**Four-axis SCARA arm for heavy, wide parts**

**Who needs it**
- Builders of assembly lines for battery packs and appliances. They buy in small batches, and their customers' fitters must be able to change the cable loom on site.
- 400 a year. Mid-priced: buyers compare offers, but a stopped line costs them more than the arm.

**The work**
- 20 kg at 1000 mm reach, 420 mm vertical stroke.
- Tool end usable from 90 mm below the mounting face to 280 mm above it.
- Work area: 120° to either side of straight ahead, and in to 350 mm from the shoulder axis.
- Hold a downward load of 250 N at the tool end, weight included, at any reach.
- Empty: 10 m/s in the plane, 1 m/s vertically. With 20 kg: swing about the shoulder at 200°/s.
- Turn a load of 0.8 kg m² by half a turn in 0.6 s.
- Repeat within ±0.05 mm in the plane.

**Where it fits**
- Stands at a table's edge: four M12 bolts on a 200 mm square, two 8 mm dowels 146 mm apart on the line of the front bolts.
- Foot within 300 × 260 mm, height within 1150 mm, mass up to 60 kg.
- Tool end: 25 mm h7, at least 25 mm long, with a flat and a way through for a 12 mm hose.
- Tool services on the outer arm: one 15-pin D-sub, two 6 mm and two 4 mm air lines.
- 220 V motors, 2750 W together, driven from a separate cabinet.
- Dry factory hall, IP20, ISO 10218-1.

**Safety and service**
- A runaway at full speed ends within 10° past the working range.
- Axis positions survive switching off, and 15 minutes without any backup supply.

**Design reasoning**

**What 20 kg at one metre asks**

I split the reach into 550 + 450 mm. With the elbow folded to 146° the shaft comes within 308 mm of the shoulder axis; 600 + 400 would give 349 mm, with no margin on 350.

My mass estimates are 9 kg for the inner arm, 20 kg for the outer arm with three drives (centre 190 mm from the elbow) and 2 kg for the shaft. From these:

- Tilting moment at the shoulder: (22 × 1.00 + 20 × 0.74 + 9 × 0.275) × 9.81 = 385 N m.
- Inertia about the shoulder, stretched: 22 × 1.00² + 20 × 0.74² + about 2 = 35 kg m².
- Elbow torque at 200°/s with the elbow square: (22 × 0.45 + 20 × 0.19) × 0.55 × 3.49² = 92 N m.
- Energy of the empty arm at 370°/s: ½ × 15 × 6.46² = 313 J.

**Main choices**

| Choice | Taken | Rejected, and why |
|---|---|---|
| Shoulder and elbow gearing | strain wave reducers | planetary: 3 arcmin of play is 0.87 mm at 1 m |
| Lift and roll | one hollow Ø25 shaft with screw and spline grooves, and two driven nuts | separate screw: needs a carriage that travels 420 mm beside the shaft, and a tower to guard it |
| Leads to the outer arm | an arch over the arm, each end swivelling on a joint axis | through the joints: the motors stand there, and would have to move aside behind belts |
| Inner arm | one extruded section, 160 × 90 mm | casting: a pattern and a long core for a shape that never changes |
| Shoulder stop | aluminium block that crushes | rubber alone: 370 J in 9 mm is 41 kN, or 205 MPa on a 20 × 10 mm pad |

**What each axis needs and gets**

| Axis | Drive | Check |
|---|---|---|
| Shoulder | 1000 W, 81:1 | Motor gives 3.18 × 81 = 258 N m; the reducer limits it to 153 rated, 395 peak. 395 / 35 = 11 rad/s² at full load |
| Elbow | 750 W, 51:1 | 127 N m peak against 92 |
| Lift | 400 W, belt 2:1, 25 mm lead | 1.27 × 2 × 2π / 0.025 = 638 N before losses, rated 520; needs 250 + 20 = 270 |
| Roll | 600 W, gearhead 10:1, belt 2:1 | 40 N m peak / 0.8 = 50 rad/s² |

The shoulder reducer's crossed roller bearing carries about 580 N m. At full reach I therefore limit the lift's start to 0.8 g: 385 + 22 × 0.8 × 9.81 × 1.00 = 558 N m. A swing at 200°/s adds 20 × 0.74 × 3.49² × 0.2 = 36 N m, as the outer arm's centre lies about 0.2 m above the bearing. 594 is too much: the limit must be lower during a swing, and be set from weighed parts. The lift brake holds 1.5 × 2 × 2π / 0.025 = 754 N against a weight of 216 N.

Turning the spline nut alone would also raise the shaft by 25 mm a turn, so the screw nut turns with it during a roll. The two nuts sit far apart, one on a bridge over the arm's nose and one low in the wrist housing, to carry side loads from a lowered tool.

The roll belt pulls 40 / 0.0414 = 966 N at the 52-tooth pulley. A 32 mm high-load belt should bear about 1440 N at top speed. Its small pulley is held by a keyless bush rated 52 N m, for 20 N m at that shaft, because a key would bring play.

**Stopping a runaway**

The shoulder's striker meets a 3 mm urethane buffer at 135.3°. Behind it, a 20 × 10 mm block of 6063 starts to yield at 200 mm² × 210 MPa = 42 kN. I estimate 70 kN after 6.7 mm, so it absorbs about 56 kN × 6.7 mm = 375 J and the buffer some 20 more. The arm brings about 315 J and its drive 55. The arm rests by 143°, where the cable bracket's bevelled corners are still 3 mm clear of it. But the motor's rotor, 0.8 kg and 44 mm thick, adds ¼ × 0.8 × 0.022² × (81 × 6.46)² = 26 J, and the reducer's wave generator some 20 more. That is more than block and buffer can take, so the block must be enlarged.

At the elbow, one of two M10 screw heads meets a urethane pad in the outer arm's keel. The solid metal behind yields last, ending at about 150.5°; the arm would touch the bracket at 150.9°. Here the rotor adds 22 J and the wave generator some 6, at 25 kN another 1.1 mm or 0.5°, which is more than that gap: the pad or the metal behind it must take more.

If the lift falls freely, 22 × 9.81 × 0.42 = 91 J lands on a 16 mm urethane ring under the top collar. Stopping in 8 mm would take 11 kN; whether ring, collar and shaft groove bear that has to be worked out.

**Pieces, for 400 a year**

| Pieces | Material | Process, and what it asks |
|---|---|---|
| Pedestal, cable bracket, outer arm frame, wrist housing | A356 | sand casting, milled seats; 1 to 2° draft, 2.5 mm stock |
| Inner arm | 6063-T6 | extruded and sawn; both joint seats milled, parallel to each other |
| Shoulder flange, elbow ring, pulley flanges, duct ring, conduit fittings and swivels | 6061-T6 | turned |
| Nut bridge | 6061-T6 | milled from plate |
| Large pulleys | 7075-T6 | toothed bar, turned |
| Generator hubs | 42CrMo4 | turned; seal track hardened and ground |
| Clamp rings, stop block, striker | C45 | laser-cut; stop parts reamed for 16 mm dowels |
| Motor plates, zero plate | S235 | laser-cut; the motor plates' tabs bent |
| Panels, sole plate, shelves, support legs, bracket lid | DC01 | laser-cut, bent or rolled where needed |
| End plates, arm lids | 5052-H32 | laser-cut |
| Collars | stainless 303 | turned, slit |
| Cover | ABS | injection moulded; 3 mm wall, 2° draft |
| Guard ring; loom saddle | acetal; PA12 | turned; powder printed |
| Crush blocks; buffers | 6063-T6; urethane | sawn from bar; cut from strip and tube |
| Hub washers | C45 | turned |

Motors, reducers, gearhead, screw and spline unit, belts, small pulleys, bearings, seals and connectors are bought.

**Leads that can be changed**

Three power leads, three encoder leads, user and button leads, an earth wire and four air tubes form a bundle just under 30 mm thick, which passes the fittings' 31 mm bore. Beside the other leads, a connector in its housing would not. So the loom's lower end is fed through as bare crimp contacts, which click into eight sockets on two shelves in the pedestal. Pole grids and coding ribs keep each plug out of the wrong socket.

The encoders count their turns without any supply. Cells in the pedestal would be cut off from elbow, lift and roll while the loom is out, and these axes would have to be zeroed again. The shoulder has the same type of encoder, which saves the cells altogether.

**Building and servicing it**

1. The shoulder drive drops into the pedestal, and the inner arm is screwed on from inside.
2. The elbow drive goes into the outer arm frame, which is bolted on from below, through the opening in the inner arm's underside.
3. The wrist housing and roll belt follow, then the bridge with shaft and lift belt. Slotted motor plates tension both belts.
4. Support, bracket, loom, cover and panels close it.

Both belts are endless and surround the shaft, so changing one means lifting out the bridge and shaft. That is the price of the single shaft; since a stopped line costs more than the arm, belt life and changing time must be settled before release.

**Check against the brief**

| Target | Verdict |
|---|---|
| 20 kg, 1000 mm, 420 mm | met in size and drive, with the lift's start limited at full reach, to a value still to be set; the elbow bearing is still to be checked, see below |
| Tool from −90 to 280 mm | met: −107 to 313 |
| ±120°, in to 350 mm | met: ±135°, 308 mm |
| 250 N at any reach | met at the shoulder bearing (439 of 580 N m) and the lift (270 of 520 N); the elbow bearing, 159 N m here and 212 when the lift starts at 0.8 g with 20 kg, is still to be checked against its rating |
| 10 m/s and 1 m/s empty | met with a bare shaft: 6.20 × 1.00 + 10.4 × 0.45 = 10.9 m/s; 1.11 m/s; the controller keeps the shoulder to 355°/s, because at the motor's 370 the reducer's input would turn at 370 / 6 × 81 = 5000 rpm, over the 4800 usual for this size with grease; with a tool on, the shoulder's monitor (see below) leaves 3.84 × 1.00 + 10.4 × 0.45 = 8.5 m/s, a miss if "empty" includes a gripper, which the buyer must be asked |
| 200°/s with 20 kg | met by calculation; the elbow's peak would allow about 235°/s, but the controller stays below the monitor's 220 |
| Half turn in 0.6 s | 2√(π/50) = 0.50 s; settling to be tested |
| ±0.05 mm | to be tested |
| Foot, height, mass | met: 253 × 230 mm, 1039 mm, about 50 kg |
| Mounting, tool end, services | met: M12 holes on a 200 mm square, 8 mm dowels 146 mm apart; 28 mm of shank, 15 mm bore; one D-sub, two 6 mm and two 4 mm unions |
| 220 V, 2750 W | met: 1000 + 750 + 400 + 600 |
| IP20 | met by size, to be tested: the gap round the shaft is (46 − 25) / 2 = 10.5 mm, and the guard ring can sit 0.25 (play) + 0.1 (swing) + 0.25 (shrinkage and warmth) + 0.1 (its seat) = 0.7 mm off centre, which makes 11.2 against a 12 mm test finger; for this the cover is placed by its front screws, 61 mm from the shaft; placed by the rear ones it could sit about 1.5 mm off, which would make 12 and leave no margin |
| ISO 10218-1 | to be assessed |
| Runaway within 10° | missed: the roll has no hard stop, and 20 kg at 370°/s would bring 730 J to a shoulder stop made for about 390, from which the controller's speed limit alone isn't protection enough; with the empty arm about 8° and 5° by estimate, to be tested once both stops can take the rotors too; a safety-rated monitor in the cabinet cuts the shoulder's torque above 220°/s unless the shaft carries neither tool nor load (if the cut takes 0.05 s, 3.84 + 11 × 0.05 = 4.39 rad/s, and ½ × 35 × 4.39² = 337 J), and its limits for the elbow, and for the roll near the ends of its range, have to be worked out |
| Positions kept | met, also while the loom is out: the encoders keep their count without a supply, for any length of time; their price is still to be asked |
| Loom changed on site | provided for, and no axis has to be zeroed again; pulling nearly 30 mm of leads through a 31 mm bore has to be tried |
| Price | not costed; needed before release |

Other weak spots: shoulder and elbow have no brakes, so a controlled stop needs power. When it fails, their drives short the motor windings; how far the loaded arm then runs on must be measured before guards are placed. Some inside corners of the cover, at the screw flutes and insert bosses, are still sharp, and must be rounded before the mould is cut. The rims of the foot's spot faces must be scraped by hand, because no chamfer mill gets past the column.

The monitor belongs in the cabinet, which the model that follows doesn't show. Until its limits for the elbow and the roll are worked out, it holds up the release.

design.py (build123d, millimetres) builds the pieces and their assembly, and ends with product, the parts list, where each made piece names the folder of its shop programs. Its other words: bodies: what moves as one, the first standing still; joins: how the copies of a body hold; joints: a tree, each at 0 in the pose drawn; stops: copies that meet at the end of a range; loops: pins that close a linkage; couples: gears, screws, belts and cables; cables: drawn only; order: each copy with the way it comes from, and how far; show: about six seconds of the product at work; stands: false if it is held, hung or bolted down; mounted: what a wall, door or bench holds; edge: stands at a table's edge; in_place: wound, tied or threaded where it sits; yearly: how many are made in a year; spec: the ratings, loads, sizes and flows of such a product; drives: what moves each axis; tools: tool points with their payload; unit: two parts of one bought reducer or screw. Part 1 of 5:

FILE: design.py
"""Four-axis SCARA robot: 20 kg, 1000 mm reach, 420 mm stroke, high-inertia wrist."""
from functools import cache
from math import acos, asin, atan2, copysign, cos, degrees, hypot, pi, radians, sin, sqrt, tan
from typing import NamedTuple

from build123d import *

UP, DOWN, EAST, WEST, NORTH = (0, 0, 1), (0, 0, -1), (1, 0, 0), (-1, 0, 0), (0, 1, 0)
STAND, HANG = (Align.CENTER, Align.CENTER, Align.MIN), (Align.CENTER, Align.CENTER, Align.MAX)
PITCH = {3: 0.5, 4: 0.7, 5: 0.8, 6: 1, 8: 1.25, 10: 1.5, 16: 1.5}  # ISO metric coarse, and fine for the M16 plugs
CLEAR = {3: 3.4, 4: 4.5, 5: 5.5, 6: 6.6, 8: 9}  # ISO 273 medium
HEAD = {3: 5.5, 4: 7, 5: 8.5, 6: 10, 8: 13, 10: 16}  # ISO 4762
SOCKET = {3: 2.5, 4: 3, 5: 4, 6: 5, 8: 6, 10: 8}


class Holes(NamedTuple):
    """Equal holes: their mouths, the way into the metal, and whether they are drilled, tapped, reamed, sunk flat or countersunk."""
    spots: list
    way: tuple
    d: float
    depth: float
    kind: str = "drill"
    through: bool = False


def polar(r, angle):
    return r * cos(radians(angle)), r * sin(radians(angle))


def circle_of(count, pcd, z, start=0, x=0):
    return [(x + u, v, z) for u, v in (polar(pcd / 2, start + 360 * k / count) for k in range(count))]


def pairs(places, z):
    """Each (x, y) on both sides of the middle plane."""
    return [(x, side * y, z) for x, y in places for side in (1, -1)]


def at_level(spots, z):
    return [(x, y, z) for x, y, _ in spots]


# ---------------------------------------------------------------- axes
INNER_LENGTH, OUTER_LENGTH = 550, 450
J1_RANGE, J2_RANGE, J4_RANGE = 135, 146, 360  # the folded outer arm would reach the cable bracket at 150.9, so J2 and its stop end before that
J1_SPARE, J1_OVERRUN, ARM_CLEAR = 0.3, 143, 3  # degrees from the range to the buffer, where a crash at full speed ends, and the room left there between arm and bracket
J1_POSE, J2_POSE, J3_SPARE = -95, 95, 1
MASTER_D, J1_MASTER, J2_MASTER = 6, 90, 80  # reamed holes that one pin goes through when the arms are in line, and their radii
INNER_LEVEL, OUTER_LEVEL = 344, 448  # undersides of the arms
FIT, MILLED_FIT, LEAD_IN, STOCK = 0.04, 0.15, 0.5, 2.5  # play of a spigot in a bored and in a milled seat, its chamfer, and stock on castings
EDGE_BREAK = 0.4  # the mill breaks the castings' cut edges by so much where a hand meets them
TIGHT, LOOSE = -0.03, 0.05  # on the hole of a pressed dowel, and of a dowel or bonded bearing that slips in
GROOVE_W, GROOVE_DEPTH, CORD = 2.7, 1.5, 2  # face grooves for O-rings


# ---------------------------------------------------------------- bought drives
class Servo(NamedTuple):
    axis: str
    frame: float
    length: float
    pilot: float
    pcd: float
    screw: float
    shaft: float
    reach: float
    key: float
    brake: float  # length of the brake behind the stator
    lead: float  # the way that the plugs point


class Reducer(NamedTuple):
    d: float
    height: float
    ring: float  # height of the bearing's outer ring
    race: float
    output: float
    gear: float
    screw: float
    ring_pcd: float
    output_pcd: float
    back_seal: float  # bores of the two O-rings
    face_seal: float
    cam: float  # bore and width of the flexible bearing
    cam_w: float


class Poles(NamedTuple):
    """A connector's face: two rows of shrouded poles on a grid, and a coding rib beside them, so far from the middle."""
    columns: int
    grid: float
    code: float


J1_MOTOR = Servo("J1", 80, 140, 70, 90, 6, 19, 35, 6, 0, 0)  # 1000 W
J2_MOTOR = Servo("J2", 80, 122, 70, 90, 6, 19, 35, 6, 0, 0)  # 750 W
J3_MOTOR = Servo("J3", 60, 120, 50, 70, 5, 14, 30, 5, 28, 90)  # 400 W
J4_MOTOR = Servo("J4", 60, 132, 50, 70, 5, 14, 30, 5, 28, 90)  # 600 W
MOTOR_FLANGE, MOTOR_PILOT, MOTOR_SHOULDER, ENCODER_H = 8, 3, 3.5, 24
# Power and signal connectors differ in grid, and each axis has its own coding, so that no plug enters another's socket.
AXIS_CODES = {"J1": -3, "J2": -1, "J3": 1, "J4": 3}
POLE_WALL, CODE_RIB, SHROUD, SOCKET_DEPTH = 0.6, 1, (3.6, 5), 5  # wall between two poles, the rib, and what a housing adds to the grid's length and width
MOTOR_POLES = {f"{axis} {use}": Poles(*face, code) for axis, code in AXIS_CODES.items() for use, face in (("power", (3, 5)), ("encoder", (4, 2.5)))}
PLUG_BODY = {"power": (22, 16, 13), "encoder": (18, 14, 11)}
PLUG_OFFSET, PLUG_NOSE, SOCKET_H = 9, 6, 3
J1_GEAR = Reducer(142, 44, 24, 116, 110, 82, 5, 132, 100, 110, 86, 59, 12)  # hat type, size 32
J2_GEAR = Reducer(110, 37, 21, 90, 85, 63, 4, 102, 77, 88, 65, 45, 9)  # hat type, size 25
J1_RATIO, J2_RATIO, J4_RATIO, RING_SCREWS, OUTPUT_SCREWS = 80, 50, 10, 12, 16
GEARHEAD_H, GEARHEAD_REACH = 62, J4_MOTOR.reach
MOUNT, PILOT_DEPTH, OUTPUT_RECESS = 18, 3, 2  # motor face to reducer face, and the reducer's two pilots
SEAL_D, SEAL_H, SEAL_SEAT, SEAL_LIP = 45, 7, 11, 38
END_THREAD, END_THREAD_L = 5, 12.5  # in the end of each motor's shaft
WAVE_BORE, WAVE_KEY, WAVE_KEYWAY, WAVE_HUB_L = 14, 5, 9.3, 16  # the stock bore of both sizes' wave generators: 14 H7 with a DIN 6885 keyway
HUB_D, HUB_FLOOR, HUB_SHOULDER, HUB_LENGTH, HUB_KEYWAY = 32, 32, 35.5, 51, 12.3  # the hub steps the motor's shaft down to that bore; DIN 6885 keyway 6 wide
HUB_RELIEF_D, HUB_RELIEF_W, STUB_KEY_L, STUB_KEY_END = 26, 3, 12, 2  # run-out for broach and wheel, and the key in the stub
WASHER_D, WASHER_T = 22, 3  # the washer covers the keyway, and is set in sealant to keep the grease in
OLDHAM_HUB, OLDHAM_RING, OLDHAM_FLOAT, OLDHAM_TONGUE, WAVE_Z, WAVE_WEB = 26, 34, 0.3, 6, 26, 9  # the coupling in each wave generator lets the cam centre itself in the flexspline
FILLER_D, FILLER_L = 16, 10.5  # DIN 908 plug on its ring: the grease goes in here, and the hub screw comes out to free the motor
KEY_LENGTH, KEY_END = {6: 25, 5: 20}, 3  # DIN 6885 A

# ---------------------------------------------------------------- pedestal
PED_H, PED_FRONT, PED_REAR, PED_HALF, PED_R, PED_BLEND = 340, 99, 136, 87, 106, 10
PED_WALL, PED_BACK_WALL, PED_DECK, PED_BARREL, CAST_FILLET = 9, 14, 21, 86, 3
PED_DRAFT = 1  # the front flat and the foot's top fall away from the middle plane
FOOT_FRONT, FOOT_HALF, FOOT_T, FOOT_CORNER, FOOT_BOLTS, FOOT_DOWELS = 117, 115, 20, 10, 100, 73
FOOT_CROWN = FOOT_T + FOOT_BOLTS * tan(radians(PED_DRAFT))
SPOT_D, SPOT_Z = 25, FOOT_T - 2  # flat seats in the drafted foot for the M12 washers (ISO 7089)
FLANGE_D, WELL_D, WELL_BORE, WELL_PILOT, LEDGE_T = 148, 150, 118, 12, 18
J1_BASE = INNER_LEVEL + OUTPUT_RECESS - J1_GEAR.height
J1_SEAT = J1_BASE - MOUNT
FLANGE_DOWEL, FLANGE_SCREWS = circle_of(12, 130, 0, 45)[:1], circle_of(12, 130, 0, 45)[1:]
FLANGE_SINK = 7
SERVICE_Z, SERVICE_W, SERVICE_H, WINDOW_R = 105, 100, 140, 11  # opening behind the connector panel
PASS_Z, PASS_W, PASS_H = 240, 32, 60  # cable way into the bracket
ZERO_X, ZERO_L, ZERO_H, ZERO_T, ZERO_R, ZERO_SCREWS, ZERO_GAP, MARK_W, MARK_DEPTH = 90, 40, 20, 3, 2.5, 13, 1, 3, 2
RACE_D, RACE_DEPTH = 164, 9  # the well's wide mouth, in which the J1 striker runs
STOP_IN, STOP_OUT, STOP_TAIL, STOP_W, STOP_T, STOP_SUNK, STOP_SINK = 57, 81, 122, 72, 10, 7, 6
STOP_ANGLE, BUFFER_ANGLE = 180 - J1_OVERRUN, 180 - J1_RANGE - J1_SPARE
STOP_SCREWS, STOP_DOWELS = [(x, 0, 0) for x in (94, 112)], pairs([(108, 22)], 0)
STOP_SEAT = (STOP_TAIL, STOP_W + 2 * ZERO_GAP, 7)
STRIKER_HALF, STRIKER_T, STRIKER_SINK, STRIKER_PINS, STRIKER_SCREWS = 26, 12, 5.5, pairs([(67, 15)], 0), [(x, 0, 0) for x in (63.5, 75)]
STOP_PIN = 16  # two dowels carry the blow into the arm's floor (105 kN at yield), and two into the pedestal's deck (90 kN)
# The urethane buffer takes overruns at setting-up speeds. In a crash the aluminium block behind it is upset by 6.7 at 42 to 70 kN and takes 370 J,
# the buffer 20 more; the arm brings 315 J at most and its drive adds 55. Block and buffer are then renewed.
BUFFER_R, BUFFER_W, BUFFER_T, CRUSH_L = 66, 20, 3, 22
CRUSH_GRIP, CRUSH_BULGE, CRUSH_PLAY = 5, 3.5, 0.4  # its pocket holds it at the root, with play for the bar's width and the glue, and leaves it room to bulge
BRACKET_SCREWS = [(y, z) for z in (215, 305) for y in (35, -35)]
BRACKET_DOWELS = [(35, 260), (-35, 260)]
PANEL_SCREWS = [(y, z) for z in (-70, 70) for y in (57, -57)]
SOLE_FRONT, SOLE_REAR, SOLE_HALF, SOLE_CHAMFER, SOLE_R, SOLE_SUNK, SOLE_T, SOLE_GAP = 97, 129, 89, 43, 10, 4, 1.5, 0.5
SOLE_SCREWS = pairs([(-40, 83.5), (80, 83.5)], SOLE_SUNK)
PEDESTAL_HOLES = {
    "bolts": Holes(pairs([(FOOT_BOLTS, FOOT_BOLTS), (-FOOT_BOLTS, FOOT_BOLTS)], 0), UP, 14, FOOT_CROWN, "drill", True),  # for M12
    "washers": Holes(pairs([(FOOT_BOLTS, FOOT_BOLTS), (-FOOT_BOLTS, FOOT_BOLTS)], SPOT_Z + 2 * CAST_FILLET), DOWN, SPOT_D, 2 * CAST_FILLET, "sink"),
    "dowels": Holes(pairs([(-FOOT_BOLTS, FOOT_DOWELS)], 0), UP, 8, FOOT_CROWN, "ream", True),
    "sole": Holes(SOLE_SCREWS, UP, 4, 9, "tap"),
    "flange": Holes(at_level(FLANGE_SCREWS, J1_SEAT), DOWN, 6, LEDGE_T, "tap", True),
    "flange dowel": Holes(at_level(FLANGE_DOWEL, J1_SEAT), DOWN, 6 + TIGHT, 8, "ream"),
    "stop": Holes(at_level(STOP_SCREWS, PED_H - STOP_SUNK), DOWN, 6, PED_DECK - STOP_SUNK, "tap", True),
    "stop dowels": Holes(at_level(STOP_DOWELS, PED_H - STOP_SUNK), DOWN, STOP_PIN + TIGHT, PED_DECK - STOP_SUNK, "ream", True),
    "master": Holes([(-J1_MASTER, 0, PED_H)], DOWN, MASTER_D, 10, "ream"),
    "bracket": Holes([(PED_REAR, y, z) for y, z in BRACKET_SCREWS], WEST, 8, PED_BACK_WALL, "tap", True),
    "bracket dowels": Holes([(PED_REAR, y, z) for y, z in BRACKET_DOWELS], WEST, 6 + TIGHT, 8, "ream"),
    "panel": Holes([(PED_REAR, y, SERVICE_Z + z) for y, z in PANEL_SCREWS], WEST, 4, 9, "tap"),
    "zero": Holes([(ZERO_X + s * ZERO_SCREWS, ZERO_T - PED_HALF, PED_H - ZERO_H / 2) for s in (-1, 1)], NORTH, 3, 7, "tap"),
}
FLANGE_HOLES = {
    "motor": Holes(circle_of(4, J1_MOTOR.pcd, 0, 45), UP, J1_MOTOR.screw, 11, "tap"),
    "reducer": Holes(circle_of(RING_SCREWS, J1_GEAR.ring_pcd, MOUNT), DOWN, J1_GEAR.screw, 13, "tap"),
    "screws": Holes(at_level(FLANGE_SCREWS, MOUNT), DOWN, CLEAR[6], MOUNT, "drill", True),
    "heads": Holes(at_level(FLANGE_SCREWS, MOUNT), DOWN, 11, FLANGE_SINK, "sink"),
    "dowel": Holes(FLANGE_DOWEL, UP, 6 + LOOSE, 9, "ream"),
}
STOP_HOLES = {
    "screw holes": Holes(at_level(STOP_SCREWS, STOP_T), DOWN, CLEAR[6], STOP_T, "drill", True),
    "screw heads": Holes(at_level(STOP_SCREWS, STOP_T), DOWN, 11, STOP_SINK, "sink"),
    "dowel holes": Holes(at_level(STOP_DOWELS, STOP_T), DOWN, STOP_PIN + LOOSE, STOP_T, "ream", True),
}
STRIKER_HOLES = {
    "screw holes": Holes(STRIKER_SCREWS, UP, CLEAR[5], STRIKER_T, "drill", True),
    "screw heads": Holes(STRIKER_SCREWS, UP, 9, STRIKER_SINK, "sink"),
    "dowel holes": Holes(STRIKER_PINS, UP, STOP_PIN + LOOSE, STRIKER_T, "ream", True),
}
ZERO_HOLES = [Holes([(s * ZERO_SCREWS, 0, ZERO_T) for s in (-1, 1)], DOWN, CLEAR[3], ZERO_T, "countersink", True)]
COUNTERSINK = {CLEAR[3]: 6.8, CLEAR[5]: 11.3}  # ISO 10642 M3 and M5

# ---------------------------------------------------------------- cable bracket
BRACKET_HALF, BRACKET_WALL, BRACKET_BACK, BRACKET_FOOT, BRACKET_TOP = 21, 5, 203, 192, 615
BRACKET_KNEE, BRACKET_SLOPE, BRACKET_KNEE_R, THROAT_Z, THROAT_R = 524, 30, 45, 481, 38
CHIN = [(-2, 545, 30), (-20, 546, 8), (-30, 569, 20), (-33, 603, 0)]  # x, z and radius of the corners under the head
CAP_FRONT, CAP_REAR, CAP_HALF, CAP_T, CAP_TAIL_T, CAP_R = 35, 60, 31, 15, 25, 4
FLARE_FOOT, FLARE_LEAN, FLARE_ANGLE = (-9, 547), 41, 6
PAD_T, PAD_HALF, PAD_SINK = 12, 48, 2.5  # flange on the pedestal
LID_T, BAR_W, BAR_T, BRACKET_LID_Y, CAP_SCREW_Y, BRACKET_EDGE = 1.5, 14, 14, 11, 25, 3
BRACKET_RUN = (BRACKET_TOP - BRACKET_KNEE) / sin(radians(BRACKET_SLOPE))  # length of the sloping back
BACK_NORMAL = (sin(radians(BRACKET_SLOPE)), 0, cos(radians(BRACKET_SLOPE)))
SLOPE_BARS, UPRIGHT_BARS = (BRACKET_RUN - 10, 45), (440, BRACKET_FOOT + 8)  # lid screws, from the knee and from the floor
DUCT_THREAD, DUCT_PITCH, DUCT_STUD = 36, 1.5, 12
HARNESS_X, HARNESS_R, TIE_W, TIE_T, TIE_Z, TIE_SCREW, TIE_FOOT = 172, 14.8, 4, 1, 305, 10, 3  # the bundle of leads and its tie


def on_back(run, y=0, out=0):
    """A point on the bracket's sloping back, so far up from the knee."""
    return (BRACKET_BACK - run * BACK_NORMAL[2] + out * BACK_NORMAL[0], y, BRACKET_KNEE + run * BACK_NORMAL[0] + out * BACK_NORMAL[2])


BRACKET_HOLES = {
    "screws": Holes([(PED_REAR, y, z) for y, z in BRACKET_SCREWS], EAST, CLEAR[8], PAD_T, "drill", True),
    "dowels": Holes([(PED_REAR, y, z) for y, z in BRACKET_DOWELS], EAST, 6 + LOOSE, PAD_T, "ream", True),
    "tie": Holes([(PED_REAR, 0, TIE_Z + TIE_SCREW)], EAST, 4, PAD_T, "tap", True),
    "heads": Holes([(PED_REAR + PAD_T, y, z) for y, z in BRACKET_SCREWS], WEST, 15, PAD_SINK, "sink"),
    "upright": Holes([(BRACKET_BACK, s * BRACKET_LID_Y, z) for z in UPRIGHT_BARS for s in (1, -1)], WEST, 4, 8, "tap"),
    "slope": Holes([on_back(run, s * y) for run, y in zip(SLOPE_BARS, (CAP_SCREW_Y, BRACKET_LID_Y)) for s in (1, -1)], tuple(-v for v in BACK_NORMAL), 4, 8, "tap"),
}

# ---------------------------------------------------------------- connector panel
PANEL_W, PANEL_H, PANEL_T, PANEL_R = 128, 164, 1.5, 6
POWER_AT, SIGNAL_AT, EARTH_AT, BASE_DSUB_AT, ROUND_D = (23, 48), (-23, 48), (32, -4), (-20, -7), 30  # M30 x 1.5 jam-nut sockets
BASE_UNIONS = {6: [(-36, 14), (-12, 14)], 4: [(12, 14), (36, 14)]}
UNION_THREAD, UNION_OUT, UNION_IN = {6: 12, 4: 10}, 11, 16
DSUB_W, DSUB_H, DSUB_SCREWS, DSUB_HOLE, DSUB_DEPTH = 27, 11, 16.65, 3.2, 17  # D-sub 15 (IEC 60807, shell A)

# ---------------------------------------------------------------- plug shelves, where the loom parts from the connector panel's pigtails
SHELF_X, SHELF_W, SHELF_Y, SHELF_TIP, SHELF_H, SHELF_T, SHELF_WINDOW = 16, 132, 76, 47, 106, 2, (96, 70, 12)
SHELF_LANE, SHELF_FEET, CLINCH_D = 59, (-50, 50), 5.4
POWER_SHELF = {"J2 power": 40, "J3 power": 0, "J4 power": -40}  # places along each shelf: 220 V on one side of the pedestal, signals on the other
SIGNAL_SHELF = {"Button": -57, "User": -30, "J2 encoder": 1, "J3 encoder": 26, "J4 encoder": 51}
LOOM_POLES = {**{f"{axis} {use}": Poles(*face, AXIS_CODES[axis]) for use, face in (("power", (3, 4.2)), ("encoder", (4, 3))) for axis in ("J2", "J3", "J4")}, "Button": Poles(1, 3, 0), "User": Poles(8, 3, 10)}
LOOM_PLAY, LOOM_ABOVE, LOOM_BELOW, LOOM_PLUG_H, LATCH_W, LATCH_T = 0.2, 12, 12, 12, 4, 1.5

# ---------------------------------------------------------------- inner arm
ARM_H, ARM_HALF, ARM_BOW, ARM_CORNER, ARM_OVER = 90, 76, 4, 2, 80
ARM_FLOOR, ARM_WALL, ARM_GUSSET, ACCESS_D = 12, 6, 5, 120
END_T, END_SCREWS = 3, [(s * 71, ARM_H / 2 + t * 38) for s in (1, -1) for t in (1, -1)]
ARM_LID_L, ARM_LID_W, ARM_LID_T, ARM_LID_R = 154, 140, 2, 7
ARM_LID_SCREWS = pairs([(70, 63), (-70, 63)], 0)
CLAMP_W, ELBOW_CLAMP_W, CLAMP_T = 16, 14, 5  # steel rings that spread the joints' screw loads on the arm's walls
RING_D, RING_H, RING_SPIGOT_D, RING_SPIGOT_H, RING_PCD = 138, 17, 50, 4, 104
RING_RECESS_D, RING_RECESS = OLDHAM_HUB + 4, WASHER_T + 1  # room for the end of the wave generator's hub and its washer
RING_SEAT_D, RING_SUNK = RING_D + 1, 1  # the ring's seat is milled parallel to that of J1
RING_LEVEL, ARM_ROOF = ARM_H - RING_SUNK, ARM_FLOOR - RING_SUNK
J2_STOPS = pairs([(424, 21)], ARM_H)
RING_SCREWS_OUT, RING_DOWEL, RING_SINK = circle_of(8, RING_PCD, 0, 22.5), circle_of(1, RING_PCD, 0), 6
ARM_HOLES = {
    "output": Holes(circle_of(OUTPUT_SCREWS, J1_GEAR.output_pcd, OUTPUT_RECESS), UP, CLEAR[J1_GEAR.screw], ARM_FLOOR - OUTPUT_RECESS, "drill", True),
    "filler": Holes([(0, 0, ARM_FLOOR)], DOWN, FILLER_D, ARM_FLOOR - OUTPUT_RECESS, "tap", True),
    "striker": Holes(STRIKER_SCREWS, UP, 5, ARM_FLOOR, "tap", True),
    "striker dowels": Holes(STRIKER_PINS, UP, STOP_PIN + TIGHT, ARM_FLOOR, "ream", True),
    "J1 master": Holes([(J1_MASTER, 0, 0)], UP, MASTER_D, ARM_FLOOR, "ream", True),
    "J2 master": Holes([(INNER_LENGTH - J2_MASTER, 0, ARM_H)], DOWN, MASTER_D, ARM_FLOOR, "ream", True),
    "bottom lid": Holes([(INNER_LENGTH + x, y, 0) for x, y, _ in ARM_LID_SCREWS], UP, 5, ARM_FLOOR, "tap", True),
    "top lid": Holes(at_level(ARM_LID_SCREWS, ARM_H), DOWN, 5, ARM_FLOOR, "tap", True),
    "ring": Holes([(INNER_LENGTH + x, y, RING_LEVEL) for x, y, _ in RING_SCREWS_OUT], DOWN, CLEAR[6], ARM_ROOF, "drill", True),
    "ring dowel": Holes([(INNER_LENGTH + x, y, RING_LEVEL) for x, y, _ in RING_DOWEL], DOWN, 6 + LOOSE, ARM_ROOF, "ream", True),
    "stops": Holes(J2_STOPS, DOWN, 10, ARM_FLOOR, "tap", True),
    "near end": Holes([(-ARM_OVER, y, z) for y, z in END_SCREWS], EAST, 5, 12, "tap"),
    "far end": Holes([(INNER_LENGTH + ARM_OVER, y, z) for y, z in END_SCREWS], WEST, 5, 12, "tap"),
}
RING_HOLES = {
    "output": Holes(circle_of(OUTPUT_SCREWS, J2_GEAR.output_pcd, 0), UP, CLEAR[J2_GEAR.screw], RING_H - OUTPUT_RECESS, "drill", True),
    "heads": Holes(circle_of(OUTPUT_SCREWS, J2_GEAR.output_pcd, 0), UP, 8, RING_SINK, "sink"),
    "arm": Holes(RING_SCREWS_OUT, UP, 6, RING_H, "tap", True),
    "dowel": Holes(RING_DOWEL, UP, 6 + TIGHT, 8, "ream"),
    "filler": Holes([(0, 0, -RING_SPIGOT_H)], UP, FILLER_D, RING_SPIGOT_H + RING_H - OUTPUT_RECESS, "tap", True),
}

# ---------------------------------------------------------------- belt drives
BELT_PITCH, BELT_BACK, BELT_TOOTH, BELT_TOOTH_TIP, TOOTH_ANGLE, CORD_LINE = 5, 1.5, 1.2, 2.5, 25, 0.6  # AT5 (ISO 17396)
SMALL_TEETH, LARGE_TEETH, J3_BELT, J4_BELT = 26, 52, 710, 875
# With 12 teeth in mesh the J4 belt bears 1690 N at rest and 1440 N at top speed; the drive's peak, or the brake, pulls 970 N. The J3 belt bears 580 N at top speed, and gets 170 N.
J3_BELT_W, J4_BELT_W, BELT_FLOAT = 16, 32, 1
J3_PULLEY_W, J4_PULLEY_W = J3_BELT_W + 2 * BELT_FLOAT, J4_BELT_W + 2 * BELT_FLOAT
LAND_R, ROOT_R = 0.6, 0.3  # the grooves have no backlash, and the belt's teeth seat on their floors


def tip_radius(teeth):
    return BELT_PITCH * teeth / (2 * pi) - CORD_LINE


SMALL_R, LARGE_R = tip_radius(SMALL_TEETH), tip_radius(LARGE_TEETH)


def centres(belt):
    free = belt - BELT_PITCH * (SMALL_TEETH + LARGE_TEETH) / 2
    return (free + sqrt(free**2 - 8 * (LARGE_R - SMALL_R) ** 2)) / 4


J3_X, J4_X = OUTER_LENGTH - centres(J3_BELT), OUTER_LENGTH - centres(J4_BELT)
NUT_HUB_D, NUT_NOSE_D, NUT_PCD, NUT_FLANGE_T = 50, 42, 39, 6
NUT_PULLEY_L, LIFT_PULLEY_L, NUT_PULLEY_HUB, NUT_PULLEY_BORE, NUT_PULLEY_RECESS, NUT_PULLEY_GRIP = 54, 29, 56, 27, 2, 23
CHEEK_D, CHEEK_BORE, CHEEK_T, CHEEK_FLARE, CHEEK_PCD = 86, NUT_PULLEY_HUB + 0.2, 2, 0.6, 68  # flanges of the two large pulleys
CHEEK_HOLES = Holes(circle_of(3, CHEEK_PCD, CHEEK_T, 30), DOWN, CLEAR[3], CHEEK_T, "countersink", True)
DRIVE_CHEEK_D, DRIVE_CHEEK_T, DRIVE_HUB_D, PULLEY_KEYWAY = 46, 1.5, 24, 9.3  # DIN 6885 keyway 5 wide
END_WASHER = (5.5, 18, 2)  # ISO 7094; the end screw draws the J3 pulley's hub up against the shaft's shoulder
BUSH_D, BUSH_L, BUSH_PCD, BUSH_SCREW, BUSH_HEAD = 26, 17, 20, 5.5, 3  # the locking bush that grips the gearhead's plain shaft in the J4 pulley: 52 N m without play, for 20 at the peak


def nut_pulley_holes(length, width):
    return {"screw holes": Holes(circle_of(6, NUT_PCD, length), DOWN, CLEAR[5], length, "drill", True),
            "screw heads": Holes(circle_of(6, NUT_PCD, length), DOWN, 9, length - NUT_PULLEY_GRIP, "sink"),
            "flange holes": Holes(at_level(CHEEK_HOLES.spots, length), DOWN, 3, 8, "tap"),
            "hub flange holes": Holes([(x, -y, length - width) for x, y, _ in CHEEK_HOLES.spots], UP, 3, 8, "tap")}


SPLINE_TOP, SPLINE_L, SPLINE_SEAT, SPLINE_PILOT, SPLINE_PILOT_L, SPLINE_FLANGE, SPLINE_PCD = -11, 80, -20, 62, 14, 78, 70
SCREW_FOOT, SCREW_L, SCREW_SEAT, SCREW_PILOT, SCREW_PILOT_L, SCREW_FLANGE, SCREW_PCD = 78, 58, 96, 66, 15, 86, 75
J4_PULLEY_Z, J3_PULLEY_Z = SPLINE_TOP + NUT_PULLEY_L - J4_PULLEY_W, SCREW_FOOT - LIFT_PULLEY_L
J4_PLATE_Z, J3_PLATE_Z = 44, 75
PLATE_T, PLATE_FRONT, PLATE_REAR, PLATE_HALF, PLATE_WAIST, PLATE_R = 5, 47, 33, 64, 38, 3
PLATE_SCREWS, PLATE_SLOT, PLATE_BORE = [(36, 54), (-3, 54)], 6, 50.3
J3_HUB_TOP, J4_HUB_TOP = (plate + PLATE_T - MOTOR_SHOULDER - pulley for plate, pulley in ((J3_PLATE_Z, J3_PULLEY_Z), (J4_PLATE_Z, J4_PULLEY_Z)))  # each drive pulley reaches its shaft's shoulder
BUSH_Z = J4_HUB_TOP + MOTOR_SHOULDER - GEARHEAD_REACH + 1
TAB_X, TAB_W, TAB_H, TAB_SCREW_Z, TAB_BEND, TENSION_L = -24.5, 20, 23, -15, 5, 25  # the tension screws push on the rear ribs
TOWER_FLAT = J4_X - PLATE_REAR - PLATE_SLOT / 2 - 1  # leaves the J4 plate the whole length of its slots

# ---------------------------------------------------------------- outer arm frame
NOSE_R, TAIL_R, FLANK_R, FRAME_H, DRAFT = 63.5, 87.5, 2000, 80, 2
RIM_W, FLOOR_T, TUB_DRAFT, TUB_CORNER, RIB_W = 7, 8, 1.5, 5, 14
KEEL_HALF, KEEL_H, KEEL_END, KEEL_RAMP = 25, 10, 248, 24
FIN_GROOVES, FIN_PITCH, FIN_GAP, FIN_H = 8, 5.5, 3, 5  # the keel carries the motors' heat off through its fins
HEEL_HALF, HEEL_END, FIN_START = 42, 146, 158  # the keel's wide root, which carries the J2 buffers
# A stop screw's head meets the urethane just past the range, and the solid heel behind it at 149 degrees, with the nose 14 off the cable bracket.
# Of the 90 J that the arm brings at most and the 10 that its drive adds, the urethane takes 15; heel and screw seat take the rest by yielding 3.4 at 25 kN, to 150.5 degrees.
J2_BUFFER, J2_BUFFER_R, J2_BUFFER_SUNK, J2_SPARE = (24, 6, 11), 2.5, 0.5, 0.1  # 95 Shore A
J2_STOP_X, J2_STOP_Y = polar(hypot(INNER_LENGTH - J2_STOPS[0][0], J2_STOPS[0][1]), degrees(atan2(J2_STOPS[0][1], J2_STOPS[0][0] - INNER_LENGTH)) - J2_RANGE - J2_SPARE)
J2_BUFFERS = pairs([(round(J2_STOP_X), J2_STOP_Y - HEAD[10] / 2 - J2_BUFFER[1] / 2)], J2_BUFFER_SUNK)
TROUGH_R, TROUGH_TIP, TROUGH_L, TROUGH_DEPTH = 26, 14, 92, 4  # room under the J4 drive pulley
BELL_R, TOWER_R, DECK_R, DECK_SKIN = 72, 80, 56, 2
J2_BASE = INNER_LEVEL + RING_LEVEL + RING_H - OUTPUT_RECESS + J2_GEAR.height - OUTER_LEVEL
J2_SEAT = J2_BASE + MOUNT
RIB_IN, PAD_IN, NOSE_PAD, BRIDGE_RIB_X, SPOT_FACE = 44, 42, (381, 431), 355, 1.5
BELT_WAY, BELT_WAY_D, BELT_WAY_ENDS = 43.5, 20, (382, 440)  # the nose pads are milled back to clear the belts
CHEEK_ROOM, CHEEK_SUNK = CHEEK_D + 2, 3  # room in the floor for the nut pulley's lower flange
RIM_EDGE = 1
COVER_INSET = FRAME_H * tan(radians(DRAFT)) + 4.5
FLUTE_IN, FLUTE_R, FLUTE_FLARE, FLUTE_DRAFT, FLUTE_X, FLUTE_ANGLE = 5.5, 6, (42, 25), 2, 389, 105  # the front flutes open wider than the rear ones
BRIDGE_SCREWS, BRIDGE_DOWELS = pairs([(424, 49), (BRIDGE_RIB_X, 58)], 0), pairs([(BRIDGE_RIB_X, 47.5)], 0)
WRIST_SCREWS, WRIST_EARS, WRIST_DOWEL = pairs([(396, 25), (340, 22)], 0), pairs([(OUTER_LENGTH, 47.5)], 0), [(318, 0, 0)]
WRIST_SPIGOT_D, WRIST_SPIGOT_H = 84, 3
LEG_FEET = pairs([(18, 57), (-18, 57)], 0)


def flank_centre(nose, tail, flank, length):
    """Centre of the arc that touches the nose and tail circles on the +y side."""
    x = ((flank - tail) ** 2 - (flank - nose) ** 2 + length**2) / (2 * length)
    return x, -sqrt((flank - tail) ** 2 - x**2)


def on_flank(x, inset):
    """The point at x that lies so far inside the frame's flank, and the way out from there."""
    cx, cy = flank_centre(NOSE_R, TAIL_R, FLANK_R, OUTER_LENGTH)
    rise = sqrt((FLANK_R - inset) ** 2 - (x - cx) ** 2)
    return x, cy + rise, degrees(atan2(rise, x - cx))


FLUTES = [(x, side * y, side * angle) for x, y, angle in (on_flank(FLUTE_X, COVER_INSET + FLUTE_IN), (*polar(TAIL_R - COVER_INSET - FLUTE_IN, FLUTE_ANGLE), FLUTE_ANGLE)) for side in (1, -1)]
FRAME_HOLES = {
    "reducer": Holes(circle_of(RING_SCREWS, J2_GEAR.ring_pcd, J2_BASE), UP, J2_GEAR.screw, 11, "tap"),
    "wrist": Holes(WRIST_SCREWS, UP, CLEAR[5], FLOOR_T, "drill", True),
    "ears": Holes(WRIST_EARS, UP, CLEAR[4], FLOOR_T, "drill", True),
    "wrist dowel": Holes(WRIST_DOWEL, UP, 5 + LOOSE, FLOOR_T, "ream", True),
    "master": Holes([(-J2_MASTER, 0, 0)], UP, MASTER_D, 10, "ream"),
    "deck tooling": Holes(circle_of(4, 2 * DECK_R + 16, J2_SEAT + DECK_SKIN, 45), DOWN, CLEAR[6], MOUNT + DECK_SKIN + PILOT_DEPTH, "drill", True),  # for the fixture's screws; elbow ring and wrist housing hide them
    "nose tooling": Holes(pairs([(368, 22)], 0), UP, CLEAR[6], FLOOR_T, "drill", True),
    "wrist heads": Holes(at_level(WRIST_SCREWS, FLOOR_T), DOWN, 10, SPOT_FACE, "sink"),
    "ear heads": Holes(at_level(WRIST_EARS, FLOOR_T + CAST_FILLET), DOWN, 8, 2 * SPOT_FACE + CAST_FILLET, "sink"),
    "motor": Holes(circle_of(4, J2_MOTOR.pcd, J2_SEAT, 45), DOWN, J2_MOTOR.screw, 11, "tap"),
    "legs": Holes(at_level(LEG_FEET, J2_SEAT), DOWN, 5, 11, "tap"),
    "earth": Holes(circle_of(1, 98, J2_SEAT, -15), DOWN, 5, 12, "tap"),
    "J3 plate": Holes(pairs([(J3_X + x, y) for x, y in PLATE_SCREWS], J3_PLATE_Z), DOWN, 6, 14, "tap"),
    "J4 plate": Holes(pairs([(J4_X + x, y) for x, y in PLATE_SCREWS], J4_PLATE_Z), DOWN, 6, 14, "tap"),
    "bridge": Holes(at_level(BRIDGE_SCREWS, FRAME_H), DOWN, 6, 15, "tap"),
    "bridge dowels": Holes(at_level(BRIDGE_DOWELS, FRAME_H), DOWN, 5 + TIGHT, 8, "ream"),
    "cover": Holes(at_level(FLUTES, FRAME_H), DOWN, 4, 11, "tap"),
}

# ---------------------------------------------------------------- nut bridge
BRIDGE_T, BRIDGE_H, BRIDGE_R, BRIDGE_WAIST, BRIDGE_EAR, BRIDGE_CORNER = 12, SCREW_SEAT - FRAME_H, 45, 40, 7, 7
BRIDGE_WINDOW = (-68, 30, 52)  # middle, length and width
BRIDGE_HOLES = {
    "screws": Holes([(x - OUTER_LENGTH, y, BRIDGE_T) for x, y, _ in BRIDGE_SCREWS], DOWN, CLEAR[6], BRIDGE_T, "drill", True),
    "dowels": Holes([(x - OUTER_LENGTH, y, BRIDGE_T) for x, y, _ in BRIDGE_DOWELS], DOWN, 5 + LOOSE, BRIDGE_T, "ream", True),
    "nut": Holes(circle_of(6, SCREW_PCD, BRIDGE_H, 30), DOWN, 5, BRIDGE_H, "tap", True),
}

# ---------------------------------------------------------------- wrist housing
WRIST_STEPS = [(45, 22), (42, 37), (34, 40), (30.5, 51)]  # radius at the top, and depth, of each step
WRIST_TAIL, WRIST_TAIL_R, WRIST_RAMP, WRIST_EAR_R, WRIST_EAR_T = 115, 32, (51, 100), 6.5, 6
WRIST_MOUTH, WRIST_ROOM, WRIST_POCKET = 46, 79, (-88, 66, 28, 15)  # pocket: middle, length, width, depth
WRIST_MARK_W, WRIST_MARK_L, WRIST_MARK_DEPTH = 1.5, 12, 1.5  # zero mark of J4, which the shaft's flat faces
WRIST_HOLES = {
    "screws": Holes([(x - OUTER_LENGTH, y, 0) for x, y, _ in WRIST_SCREWS], DOWN, 5, 12, "tap"),
    "ears": Holes([(x - OUTER_LENGTH, y, 0) for x, y, _ in WRIST_EARS], DOWN, 4, WRIST_EAR_T, "tap", True),
    "dowel": Holes([(x - OUTER_LENGTH, y, 0) for x, y, _ in WRIST_DOWEL], DOWN, 5 + TIGHT, 8, "ream"),
    "nut": Holes(circle_of(6, SPLINE_PCD, SPLINE_SEAT, 30), DOWN, 4, 10, "tap"),
}

# ---------------------------------------------------------------- cover
COVER_H, COVER_WALL, COVER_EDGE, BROW_X, COVER_SLOPE, BROW_R = 177, 3, 4, 112, 18, 70
LEDGE_Z, LEDGE_X, LEDGE_SLOPE, LEDGE_R, LEDGE_END = 143, 153, 16, 650, -18
HUMP_NOSE, HUMP_TAIL, HUMP_FLANK = 29, 76, 1300
BOSS_R, BOSS_H = 32, 94
BOSS_BORE, BOSS_FILLET = 50, COVER_WALL / 4  # the guard ring's seat, and the corner under the narrow ledge that its barb catches
LEDGE_EDGE, LEDGE_BLEND, FLUTE_LIP = 2.5, 1, 3  # the ledge's round, the cove at the foot of hump and boss, and the round on the flutes' lips
COVER_FILLET, RECESS_FILLET = COVER_WALL / 2, 1  # in the cover's inside corners, and round the floor of the user panel's recess
COVER_SLOT = 2  # the front screws place the cover, to centre the guard ring on the shaft; the rear ones have slots so much longer than wide, for its shrinkage and its growth when warm
GATE_W = 6  # the cover is gated under its rim, where this is widest
GATE_X, GATE_Y, _ = on_flank(round(flank_centre(NOSE_R, TAIL_R, FLANK_R, OUTER_LENGTH)[0]), COVER_INSET)
GATE_RELIEF, GATE_RELIEF_DEPTH, GATE_CLEAR = (2 * GATE_W, 8, 2.5), 0.8, 0.5  # pocket in the frame's rim for the gate's stub
GATE_RELIEF_AT = (GATE_X, GATE_RELIEF[1] / 2 - GATE_Y - GATE_CLEAR, FRAME_H)
GUARD_D, GUARD_H, GUARD_BARB, GUARD_NOSE = 55, 16, 0.4, 3
GUARD_BORE = 46  # the top collar and its screw's head turn in it, clear of it however the cover has shrunk or grown
BUTTON_X, BUTTON_D, BUTTON_H = 55, 12, 18
USER_X, USER_L, USER_W, USER_R, USER_RIM, USER_GAP = 264, 148, 72, 6, 11, 0.5
USER_SCREWS = pairs([(67, 29), (-67, 29)], 0)
USER_UNIONS, USER_DSUB = {6: [(13, 15), (13, -15)], 4: [(43, 15), (43, -15)]}, -13
USER_EARTH = (-45, 0)
USER_PLANE = Plane((USER_X, 0, COVER_H - (USER_X - BROW_X) * tan(radians(COVER_SLOPE))), x_dir=(cos(radians(COVER_SLOPE)), 0, -sin(radians(COVER_SLOPE))),
                   z_dir=(sin(radians(COVER_SLOPE)), 0, cos(radians(COVER_SLOPE)))).offset(-PANEL_T)
INSERT_D, INSERT_L, INSERT_BOSS = 4, 5, 9  # M3 heat-set inserts, so that the user panel comes out from outside
COVER_HOLES = [Holes([tuple(USER_PLANE.from_local_coords(spot)) for spot in USER_SCREWS], tuple(-USER_PLANE.z_dir), INSERT_D, INSERT_L + 2, "drill", True)]

# ---------------------------------------------------------------- conduit
DUCT_RING_D, DUCT_RING_H, DUCT_RING_SCREWS = 70, 14, pairs([(18, 22), (-18, 22)], 0)
DUCT_RING_HOLES = [Holes(DUCT_RING_SCREWS, UP, 4, 9, "tap")]
DUCT_LEVEL = FRAME_H + COVER_H
LEG_Y, LEG_W, LEG_T, LEG_TOE, LEG_TIP, LEG_RELIEF, LEG_WINDOW = 46, 52, 2, 63, 15, 20, (24, 100)
SADDLE_Z, SADDLE_HALF, SADDLE_H, SADDLE_SCREWS, SADDLE_SLOT = 177, 10, 12, 5, 19  # the saddle to which the loom is tied on the axis of J2
LEG_PAD = (LEG_W + 8, 2 * (LEG_TOE + 1), 7)
LEG_H = DUCT_LEVEL - DUCT_RING_H - J2_SEAT
FITTING_AF, FITTING_HEX, FITTING_BORE, FITTING_COLLAR, FITTING_TOP, FITTING_RELIEF = 58, 13, 31, 43, 37, (33.8, 3)
SWIVEL_BEARING, BEARING_Z, CLIP_GROOVE, CLIP_T = (40, 52, 7), 26, 37.5, 1.75  # 6808 and DIN 471
SWIVEL_FOOT, SWIVEL_TOP, SWIVEL_D, SWIVEL_SKIRT, SWIVEL_BORE, CUFF_D, CUFF_L = 14, 50, 57, 54, 49, 52.5, 12
BEAD_D, BEAD_GROOVE, BEAD_AT = 53.2, 53.5, (5, 8)  # the cuff snaps into the swivel so far under its top
CONDUIT_D, CONDUIT_ROOT, CONDUIT_BORE, CONDUIT_PITCH = 56, 52, 48, 4.5
CONDUIT_START, CONDUIT_END = BRACKET_TOP + SWIVEL_TOP, OUTER_LEVEL + DUCT_LEVEL + SWIVEL_TOP
CONDUIT_ARCH = [(0, CONDUIT_START), (0, 785), (0, 963), (INNER_LENGTH, 970), (INNER_LENGTH, CONDUIT_END)]  # control points of the arch

# ---------------------------------------------------------------- screw and spline shaft
SHAFT_D, SHAFT_BORE, SHAFT_L, SHAFT_TIP, SHAFT_LEAD, SHAFT_PLAIN = 25, 15, 725, -135, 25, 50  # tool end 25 h7
TRACK_DEPTH, TRACK_W, SPLINE_GROOVE, SPLINE_ANGLES = 1.2, 3.2, 1.6, (65, 115, 245, 295)
FLAT_Z, FLAT_H, FLAT_DEPTH = 7, 13, 1
TOP_COLLAR, LOW_COLLAR, COLLAR_SLIT, COLLAR_SCREW, COLLAR_SCREW_Z, COLLAR_SEAT = (40, 16), (38, 12), 1.5, 15.6, 6, 5
COLLAR_TURN = -40
SHAFT_CLIP_D, SHAFT_CLIP_T, SHAFT_CLIP_OUT, CLIP_POCKET = 23.9, 1.2, 30, (30.5, 4)  # spiral ring in a DIN 471 groove of the shaft, sunk in the top collar so that it can't open
LIFT_BUFFER = (SHAFT_D + 2, NUT_NOSE_D, 16)  # bore, outside and height of the urethane ring on the screw nut
COLLAR_BUFFER = (SHAFT_D + 1, 32, 3)  # the dark washer on the lower collar
J3_BOTTOM = SCREW_FOOT + SCREW_L + LIFT_BUFFER[2] - (SHAFT_TIP + SHAFT_L - TOP_COLLAR[1])  # the top collar meets its buffer 2 past the stroke of 420


def collar_holes(size):
    d = size[0]
    return [Holes([(COLLAR_SCREW, d / 2, COLLAR_SCREW_Z)], (0, -1, 0), 7.5, d / 2 - COLLAR_SEAT, "sink"),
            Holes([(COLLAR_SCREW, COLLAR_SEAT, COLLAR_SCREW_Z)], (0, -1, 0), CLEAR[4], COLLAR_SEAT),
            Holes([(COLLAR_SCREW, 0, COLLAR_SCREW_Z)], (0, -1, 0), 4, d / 2, "tap", True)]


# ================================================================ features
def cut_holes(*sets):
    """A blind thread is drilled three pitches deeper, and a blind reamed hole has 2 of its drill below it."""
    for holes in sets:
        with Locations(*[Plane(spot, z_dir=-Vector(holes.way)) for spot in holes.spots]):
            Cylinder(holes.d / 2, holes.depth, align=HANG, mode=Mode.SUBTRACT)
            if holes.kind == "tap" and not holes.through:
                Cylinder((holes.d - PITCH[holes.d]) / 2, holes.depth + 3 * PITCH[holes.d], align=HANG, mode=Mode.SUBTRACT)
            if holes.kind == "ream" and not holes.through:
                Cylinder((holes.d - 0.2) / 2, holes.depth + 2, align=HANG, mode=Mode.SUBTRACT)
            if holes.kind == "countersink":
                Cone(holes.d / 2, COUNTERSINK[holes.d] / 2, (COUNTERSINK[holes.d] - holes.d) / 2, align=HANG, mode=Mode.SUBTRACT)


def outline(corners, plane=Plane.XY):
    """A sketch through corners (u, v), or (u, v, radius) where one is rounded."""
    with BuildSketch(plane) as sketch:
        with BuildLine():
            Polyline(*[corner[:2] for corner in corners], close=True)
        make_face()
        for u, v, *radius in corners:
            if radius and radius[0]:
                fillet(sketch.vertices().sort_by_distance((u, v, 0))[0], radius[0])
    return sketch.sketch


def drafted(sketch, height, angle):
    """The sketch drawn out along its plane's normal (against it, if height is negative), narrowing by the draft angle."""
    face = sketch.face()
    way = face.normal_at() * height
    prism = Solid.extrude(face, way)
    walls = [wall for wall in prism.faces() if abs(wall.normal_at().dot(way.normalized())) < 0.5]
    return prism.draft(walls, Plane(face.center(), z_dir=way), angle)


def half_section(corners):
    """The half section of a turned piece through corners (diameter, z), or (diameter, z, chamfer)."""
    with BuildSketch(Plane.XZ) as sketch:
        with BuildLine():
            Polyline(*[(corner[0] / 2, corner[1]) for corner in corners], close=True)
        make_face()
        for d, z, *size in corners:
            if size:
                chamfer(sketch.vertices().sort_by_distance((d / 2, z, 0))[0], size[0])
    return sketch.sketch


def bore(d, top, bottom, x=0, lead_in=LEAD_IN):
    """A round seat from its mouth at top to bottom, which may lie above it, with a chamfer at the mouth."""
    way = 1 if bottom > top else -1
    corners = [(0, top), (d + 2 * lead_in, top), (d, top + way * lead_in), (d, bottom), (0, bottom)]
    revolve(half_section(corners if lead_in else corners[:1] + corners[2:]).moved(Pos(x, 0)), Axis((x, 0, 0), UP), mode=Mode.SUBTRACT)


def groove_diameters(o_ring):
    return o_ring + CORD - GROOVE_W, o_ring + CORD + GROOVE_W


def seal_groove(o_ring, face, way):
    inner, outer = groove_diameters(o_ring)
    revolve(half_section([(inner, face), (outer, face), (outer, face + way * GROOVE_DEPTH), (inner, face + way * GROOVE_DEPTH)]), Axis.Z, mode=Mode.SUBTRACT)


def slab(x0, x1, y0, y1, z0, z1, mode=Mode.ADD):
    with Locations((x0, y0, z0)):
        Box(x1 - x0, y1 - y0, z1 - z0, align=Align.MIN, mode=mode)


def key_floor(shaft, key):
    """How far the floor of a DIN 6885 keyseat lies from the axis."""
    return shaft / 2 - key / 2 - 0.5


def key_solid(shaft, key, length, start, mode):
    """A DIN 6885 A key as it lies in its shaft, from z = start."""
    with BuildSketch(Plane.YZ.offset(key_floor(shaft, key)), mode=Mode.PRIVATE) as sketch:
        with Locations((0, start + length / 2)):
            SlotOverall(length, key, rotation=90)
    extrude(sketch.sketch, key, mode=mode)

def drop(nose, tail, flank, inset=0, z=0):
    """The outer arm's plan: a tail circle on the elbow, a nose circle on the shaft, and two bowed flanks."""
    centre, shaft = Vector(flank_centre(nose, tail, flank, OUTER_LENGTH)), Vector(OUTER_LENGTH, 0)
    rear, front = -centre.normalized() * (tail - inset), shaft + (shaft - centre).normalized() * (nose - inset)
    middle = centre + ((rear + front) / 2 - centre).normalized() * (flank - inset)
    other = lambda p: (p.X, -p.Y)
    with BuildSketch(Plane.XY.offset(z)) as sketch:
        with BuildLine():
            ThreePointArc(rear, (inset - tail, 0), other(rear))
            ThreePointArc(other(rear), other(middle), other(front))
            ThreePointArc(other(front), (OUTER_LENGTH + nose - inset, 0), front)
            ThreePointArc(front, middle, rear)
        make_face()
    return sketch.sketch


def link(big, small, length, z=0):
    """Two circles and their tangents; the small one lies at -length."""
    lean = degrees(acos((big - small) / length))
    (ax, ay), (bx, by) = polar(big, 180 - lean), polar(small, 180 - lean)
    with BuildSketch(Plane.XY.offset(z)) as sketch:
        with BuildLine():
            ThreePointArc((ax, -ay), (big, 0), (ax, ay))
            Line((ax, ay), (bx - length, by))
            ThreePointArc((bx - length, by), (-length - small, 0), (bx - length, -by))
            Line((bx - length, -by), (ax, -ay))
        make_face()
    return sketch.sketch


# ================================================================ base
def pedestal_plan(inset, rear, z):
    crown = tan(radians(PED_DRAFT)) * PED_HALF
    with BuildSketch(Plane.XY.offset(z)) as sketch:
        Circle(PED_R - inset)
        Rectangle(rear, 2 * PED_R, align=(Align.MIN, Align.CENTER))
        front, half = inset - PED_FRONT, PED_HALF - inset
        Polygon((front, 0), (front + crown, -half), (rear - crown, -half), (rear, 0), (rear - crown, half), (front + crown, half), align=None, mode=Mode.INTERSECT)
        fillet([v for v in sketch.vertices() if v.X < 0 and abs(v.Y) > 1], PED_BLEND)
    return sketch.sketch


@cache
def pedestal_body():
    """The outside as cast, parted on the middle plane, with stock on its top, back, sole and the foot's ends."""
    lean = tan(radians(PED_DRAFT))
    rear, top, sole, edge = PED_REAR + STOCK + PED_HALF * lean, PED_H + STOCK + PED_HALF * lean, -STOCK - FOOT_HALF * lean, FOOT_HALF * lean
    with BuildPart() as body:
        extrude(pedestal_plan(0, rear + 20, sole), top - sole)
        extrude(outline([(-FOOT_HALF, sole), (FOOT_HALF, sole), (FOOT_HALF, FOOT_CROWN - edge), (0, FOOT_CROWN), (-FOOT_HALF, FOOT_CROWN - edge)], Plane.YZ), 2 * PED_REAR, both=True)
        fillet([e for e in body.edges() if abs(e.center().Z - FOOT_T) < 2 and abs(e.center().Y) < PED_HALF + 1 and abs(e.center().X) < PED_REAR and abs(e.center().Y) > 1], CAST_FILLET)
        front = -FOOT_FRONT - STOCK - edge
        extrude(outline([(front, sole), (rear, sole), (rear, top), (front, top)], Plane.XZ), FOOT_HALF + 1, both=True, taper=PED_DRAFT, mode=Mode.INTERSECT)
    return body.part


@cache
def pedestal_room(below=10):
    """The cored room: open at the sole, and narrowed under the top by the barrel that holds J1."""
    ledge, roof = J1_SEAT - LEDGE_T, PED_H - PED_DECK
    with BuildPart() as room:
        with BuildSketch(Plane.XY.offset(-below)) as plan:
            add(pedestal_plan(PED_WALL, 2 * PED_REAR, 0))
            with Locations((PED_REAR - PED_BACK_WALL, 0)):
                Rectangle(2 * PED_REAR, 2 * PED_R, align=(Align.MIN, Align.CENTER), mode=Mode.SUBTRACT)
            fillet(plan.vertices().group_by(Axis.X)[-1], 2 * CAST_FILLET)
        extrude(amount=below + roof)
        with BuildSketch(Plane.XY.offset(ledge)):
            Circle(PED_BARREL)
            with Locations((PED_BARREL / 2 + 4, 0)):
                Rectangle(2 * PED_R, 2 * PED_R, align=(Align.MAX, Align.CENTER))
        extrude(amount=PED_H, mode=Mode.SUBTRACT)
        fillet(room.edges().group_by(Axis.Z)[-1], CAST_FILLET)
        fillet([e for e in room.edges() if abs(e.center().Z - ledge) < 0.1 and e.center().X < PED_BARREL / 2], CAST_FILLET)
    return room.part


def rear_openings(margin=0):
    with BuildSketch(Plane.YZ.offset(PED_REAR - PED_BACK_WALL - 1)) as sketch:
        for z, w, h in ((SERVICE_Z, SERVICE_W, SERVICE_H), (PASS_Z, PASS_W, PASS_H)):
            with Locations((0, z)):
                RectangleRounded(w - 2 * margin, h - 2 * margin, WINDOW_R)
    return sketch.sketch


def foot_plan():
    with BuildSketch() as sketch:
        with Locations((-FOOT_FRONT, 0)):
            Rectangle(FOOT_FRONT + PED_REAR, 2 * FOOT_HALF, align=(Align.MIN, Align.CENTER))
        chamfer(sketch.vertices(), FOOT_CORNER)
    return sketch.sketch


def sole_plan(inset=0):
    half = [(SOLE_REAR, SOLE_HALF), (SOLE_CHAMFER - SOLE_FRONT, SOLE_HALF), (-SOLE_FRONT, SOLE_HALF - SOLE_CHAMFER)]
    with BuildSketch() as sketch:
        add(outline([*[(x, y, SOLE_R) for x, y in half], *[(x, -y, SOLE_R) for x, y in reversed(half)]]))
        if inset:
            offset(amount=-inset)
    return sketch.sketch


def make_sole_plate():
    with BuildPart() as plate:
        with BuildSketch():
            add(sole_plan(SOLE_GAP))
            round_cutouts(at_level(SOLE_SCREWS, 0) + pairs([(SHELF_X + x, SHELF_LANE) for x in SHELF_FEET], 0), CLEAR[4])
        extrude(amount=SOLE_T)
    return plate.part


def housing(poles):
    """Length and width of a connector's housing."""
    return poles.columns * poles.grid + SHROUD[0], 2 * poles.grid + SHROUD[1]


def shelf_cutouts(sockets):
    return [(x, *[side + LOOM_PLAY for side in housing(LOOM_POLES[name])]) for name, x in sockets.items()]


def plug_shelf(sockets):
    inner = SHELF_Y - SHELF_T
    with BuildPart() as shelf:
        extrude(outline([(SHELF_TIP, 0), (SHELF_Y, 0, 2 * SHELF_T), (SHELF_Y, SHELF_H, 2 * SHELF_T), (SHELF_TIP, SHELF_H), (SHELF_TIP, SHELF_H - SHELF_T), (inner, SHELF_H - SHELF_T, SHELF_T), (inner, SHELF_T, SHELF_T), (SHELF_TIP, SHELF_T)], Plane.YZ), SHELF_W / 2, both=True)
        with BuildSketch(Plane.XZ.offset(-SHELF_Y)):
            with Locations((0, SHELF_H / 2)):
                RectangleRounded(*SHELF_WINDOW)
        extrude(amount=SHELF_T, mode=Mode.SUBTRACT)
        with BuildSketch(Plane.XY.offset(SHELF_H)):
            for x, long, wide in shelf_cutouts(sockets):
                with Locations((x, SHELF_LANE)):
                    Rectangle(long, wide)
        extrude(amount=-SHELF_T, mode=Mode.SUBTRACT)
        cut_holes(Holes([(x, SHELF_LANE, 0) for x in SHELF_FEET], UP, CLINCH_D, SHELF_T))
    return shelf.part


def make_power_shelf():
    return plug_shelf(POWER_SHELF)


def make_plug_shelf():
    return plug_shelf(SIGNAL_SHELF)


def make_pedestal():
    with BuildPart() as pedestal:
        add(pedestal_body())
        add(pedestal_room(), mode=Mode.SUBTRACT)
        extrude(foot_plan(), PED_H, mode=Mode.INTERSECT)
        extrude(rear_openings(), 2 * PED_BACK_WALL, mode=Mode.SUBTRACT)
        extrude(sole_plan(), SOLE_SUNK, dir=UP, mode=Mode.SUBTRACT)
        bore(RACE_D, PED_H, PED_H - RACE_DEPTH)
        bore(WELL_D, PED_H - RACE_DEPTH, J1_SEAT + WELL_PILOT)
        bore(FLANGE_D, J1_SEAT + WELL_PILOT, J1_SEAT, lead_in=0)
        bore(WELL_BORE, J1_SEAT, J1_SEAT - LEDGE_T - 1)
        with BuildSketch(Plane.XY.offset(PED_H)):
            with Locations((STOP_TAIL + ZERO_GAP, 0)):
                RectangleRounded(*STOP_SEAT, align=(Align.MAX, Align.CENTER))
        extrude(amount=-STOP_SUNK, mode=Mode.SUBTRACT)
        with BuildSketch(Plane.XZ.offset(PED_HALF)):
            with Locations((ZERO_X, PED_H)):
                RectangleRounded(ZERO_L, 2 * ZERO_H, ZERO_R)
        extrude(amount=-ZERO_T, mode=Mode.SUBTRACT)
        with BuildSketch(Plane.XZ.offset(PED_HALF)):
            with Locations((0, PED_H)):
                SlotOverall(2 * MARK_W + 2, MARK_W, rotation=90)  # zero mark of J1
        extrude(amount=-MARK_DEPTH, mode=Mode.SUBTRACT)
        cut_holes(*PEDESTAL_HOLES.values())
    return pedestal.part


def make_zero_plate():
    with BuildPart() as plate:
        with BuildSketch():
            RectangleRounded(ZERO_L - 2 * ZERO_GAP, ZERO_H - 2 * ZERO_GAP, 2)
        extrude(amount=ZERO_T)
        cut_holes(*ZERO_HOLES)
    return plate.part


def stop_plan():
    """The block's tail, less the striker's way on each side and a pocket for each crush block."""
    half = (BUFFER_W + CRUSH_PLAY) / 2
    inner, outer, root = BUFFER_R - half, BUFFER_R + half, -STRIKER_HALF - BUFFER_T - CRUSH_L
    mouth, wide, horn = root + CRUSH_GRIP, outer + CRUSH_BULGE, root + CRUSH_L - CRUSH_GRIP
    way = [(inner, root), (outer, root), (outer, mouth), (wide, mouth + CRUSH_BULGE), (wide, horn), (STOP_TAIL, horn), (STOP_TAIL, STOP_OUT), (0, STOP_OUT), (0, mouth), (inner, mouth)]
    with BuildSketch() as sketch:
        with Locations((STOP_TAIL, 0)):
            RectangleRounded(STOP_TAIL - STOP_IN + 10, STOP_W, 6, align=(Align.MAX, Align.CENTER))
        Circle(STOP_IN, mode=Mode.SUBTRACT)
        cut = outline(way).moved(Rot(Z=BUFFER_ANGLE))
        add([cut, mirror(cut, Plane.XZ, mode=Mode.PRIVATE)], mode=Mode.SUBTRACT)
    return sketch.sketch
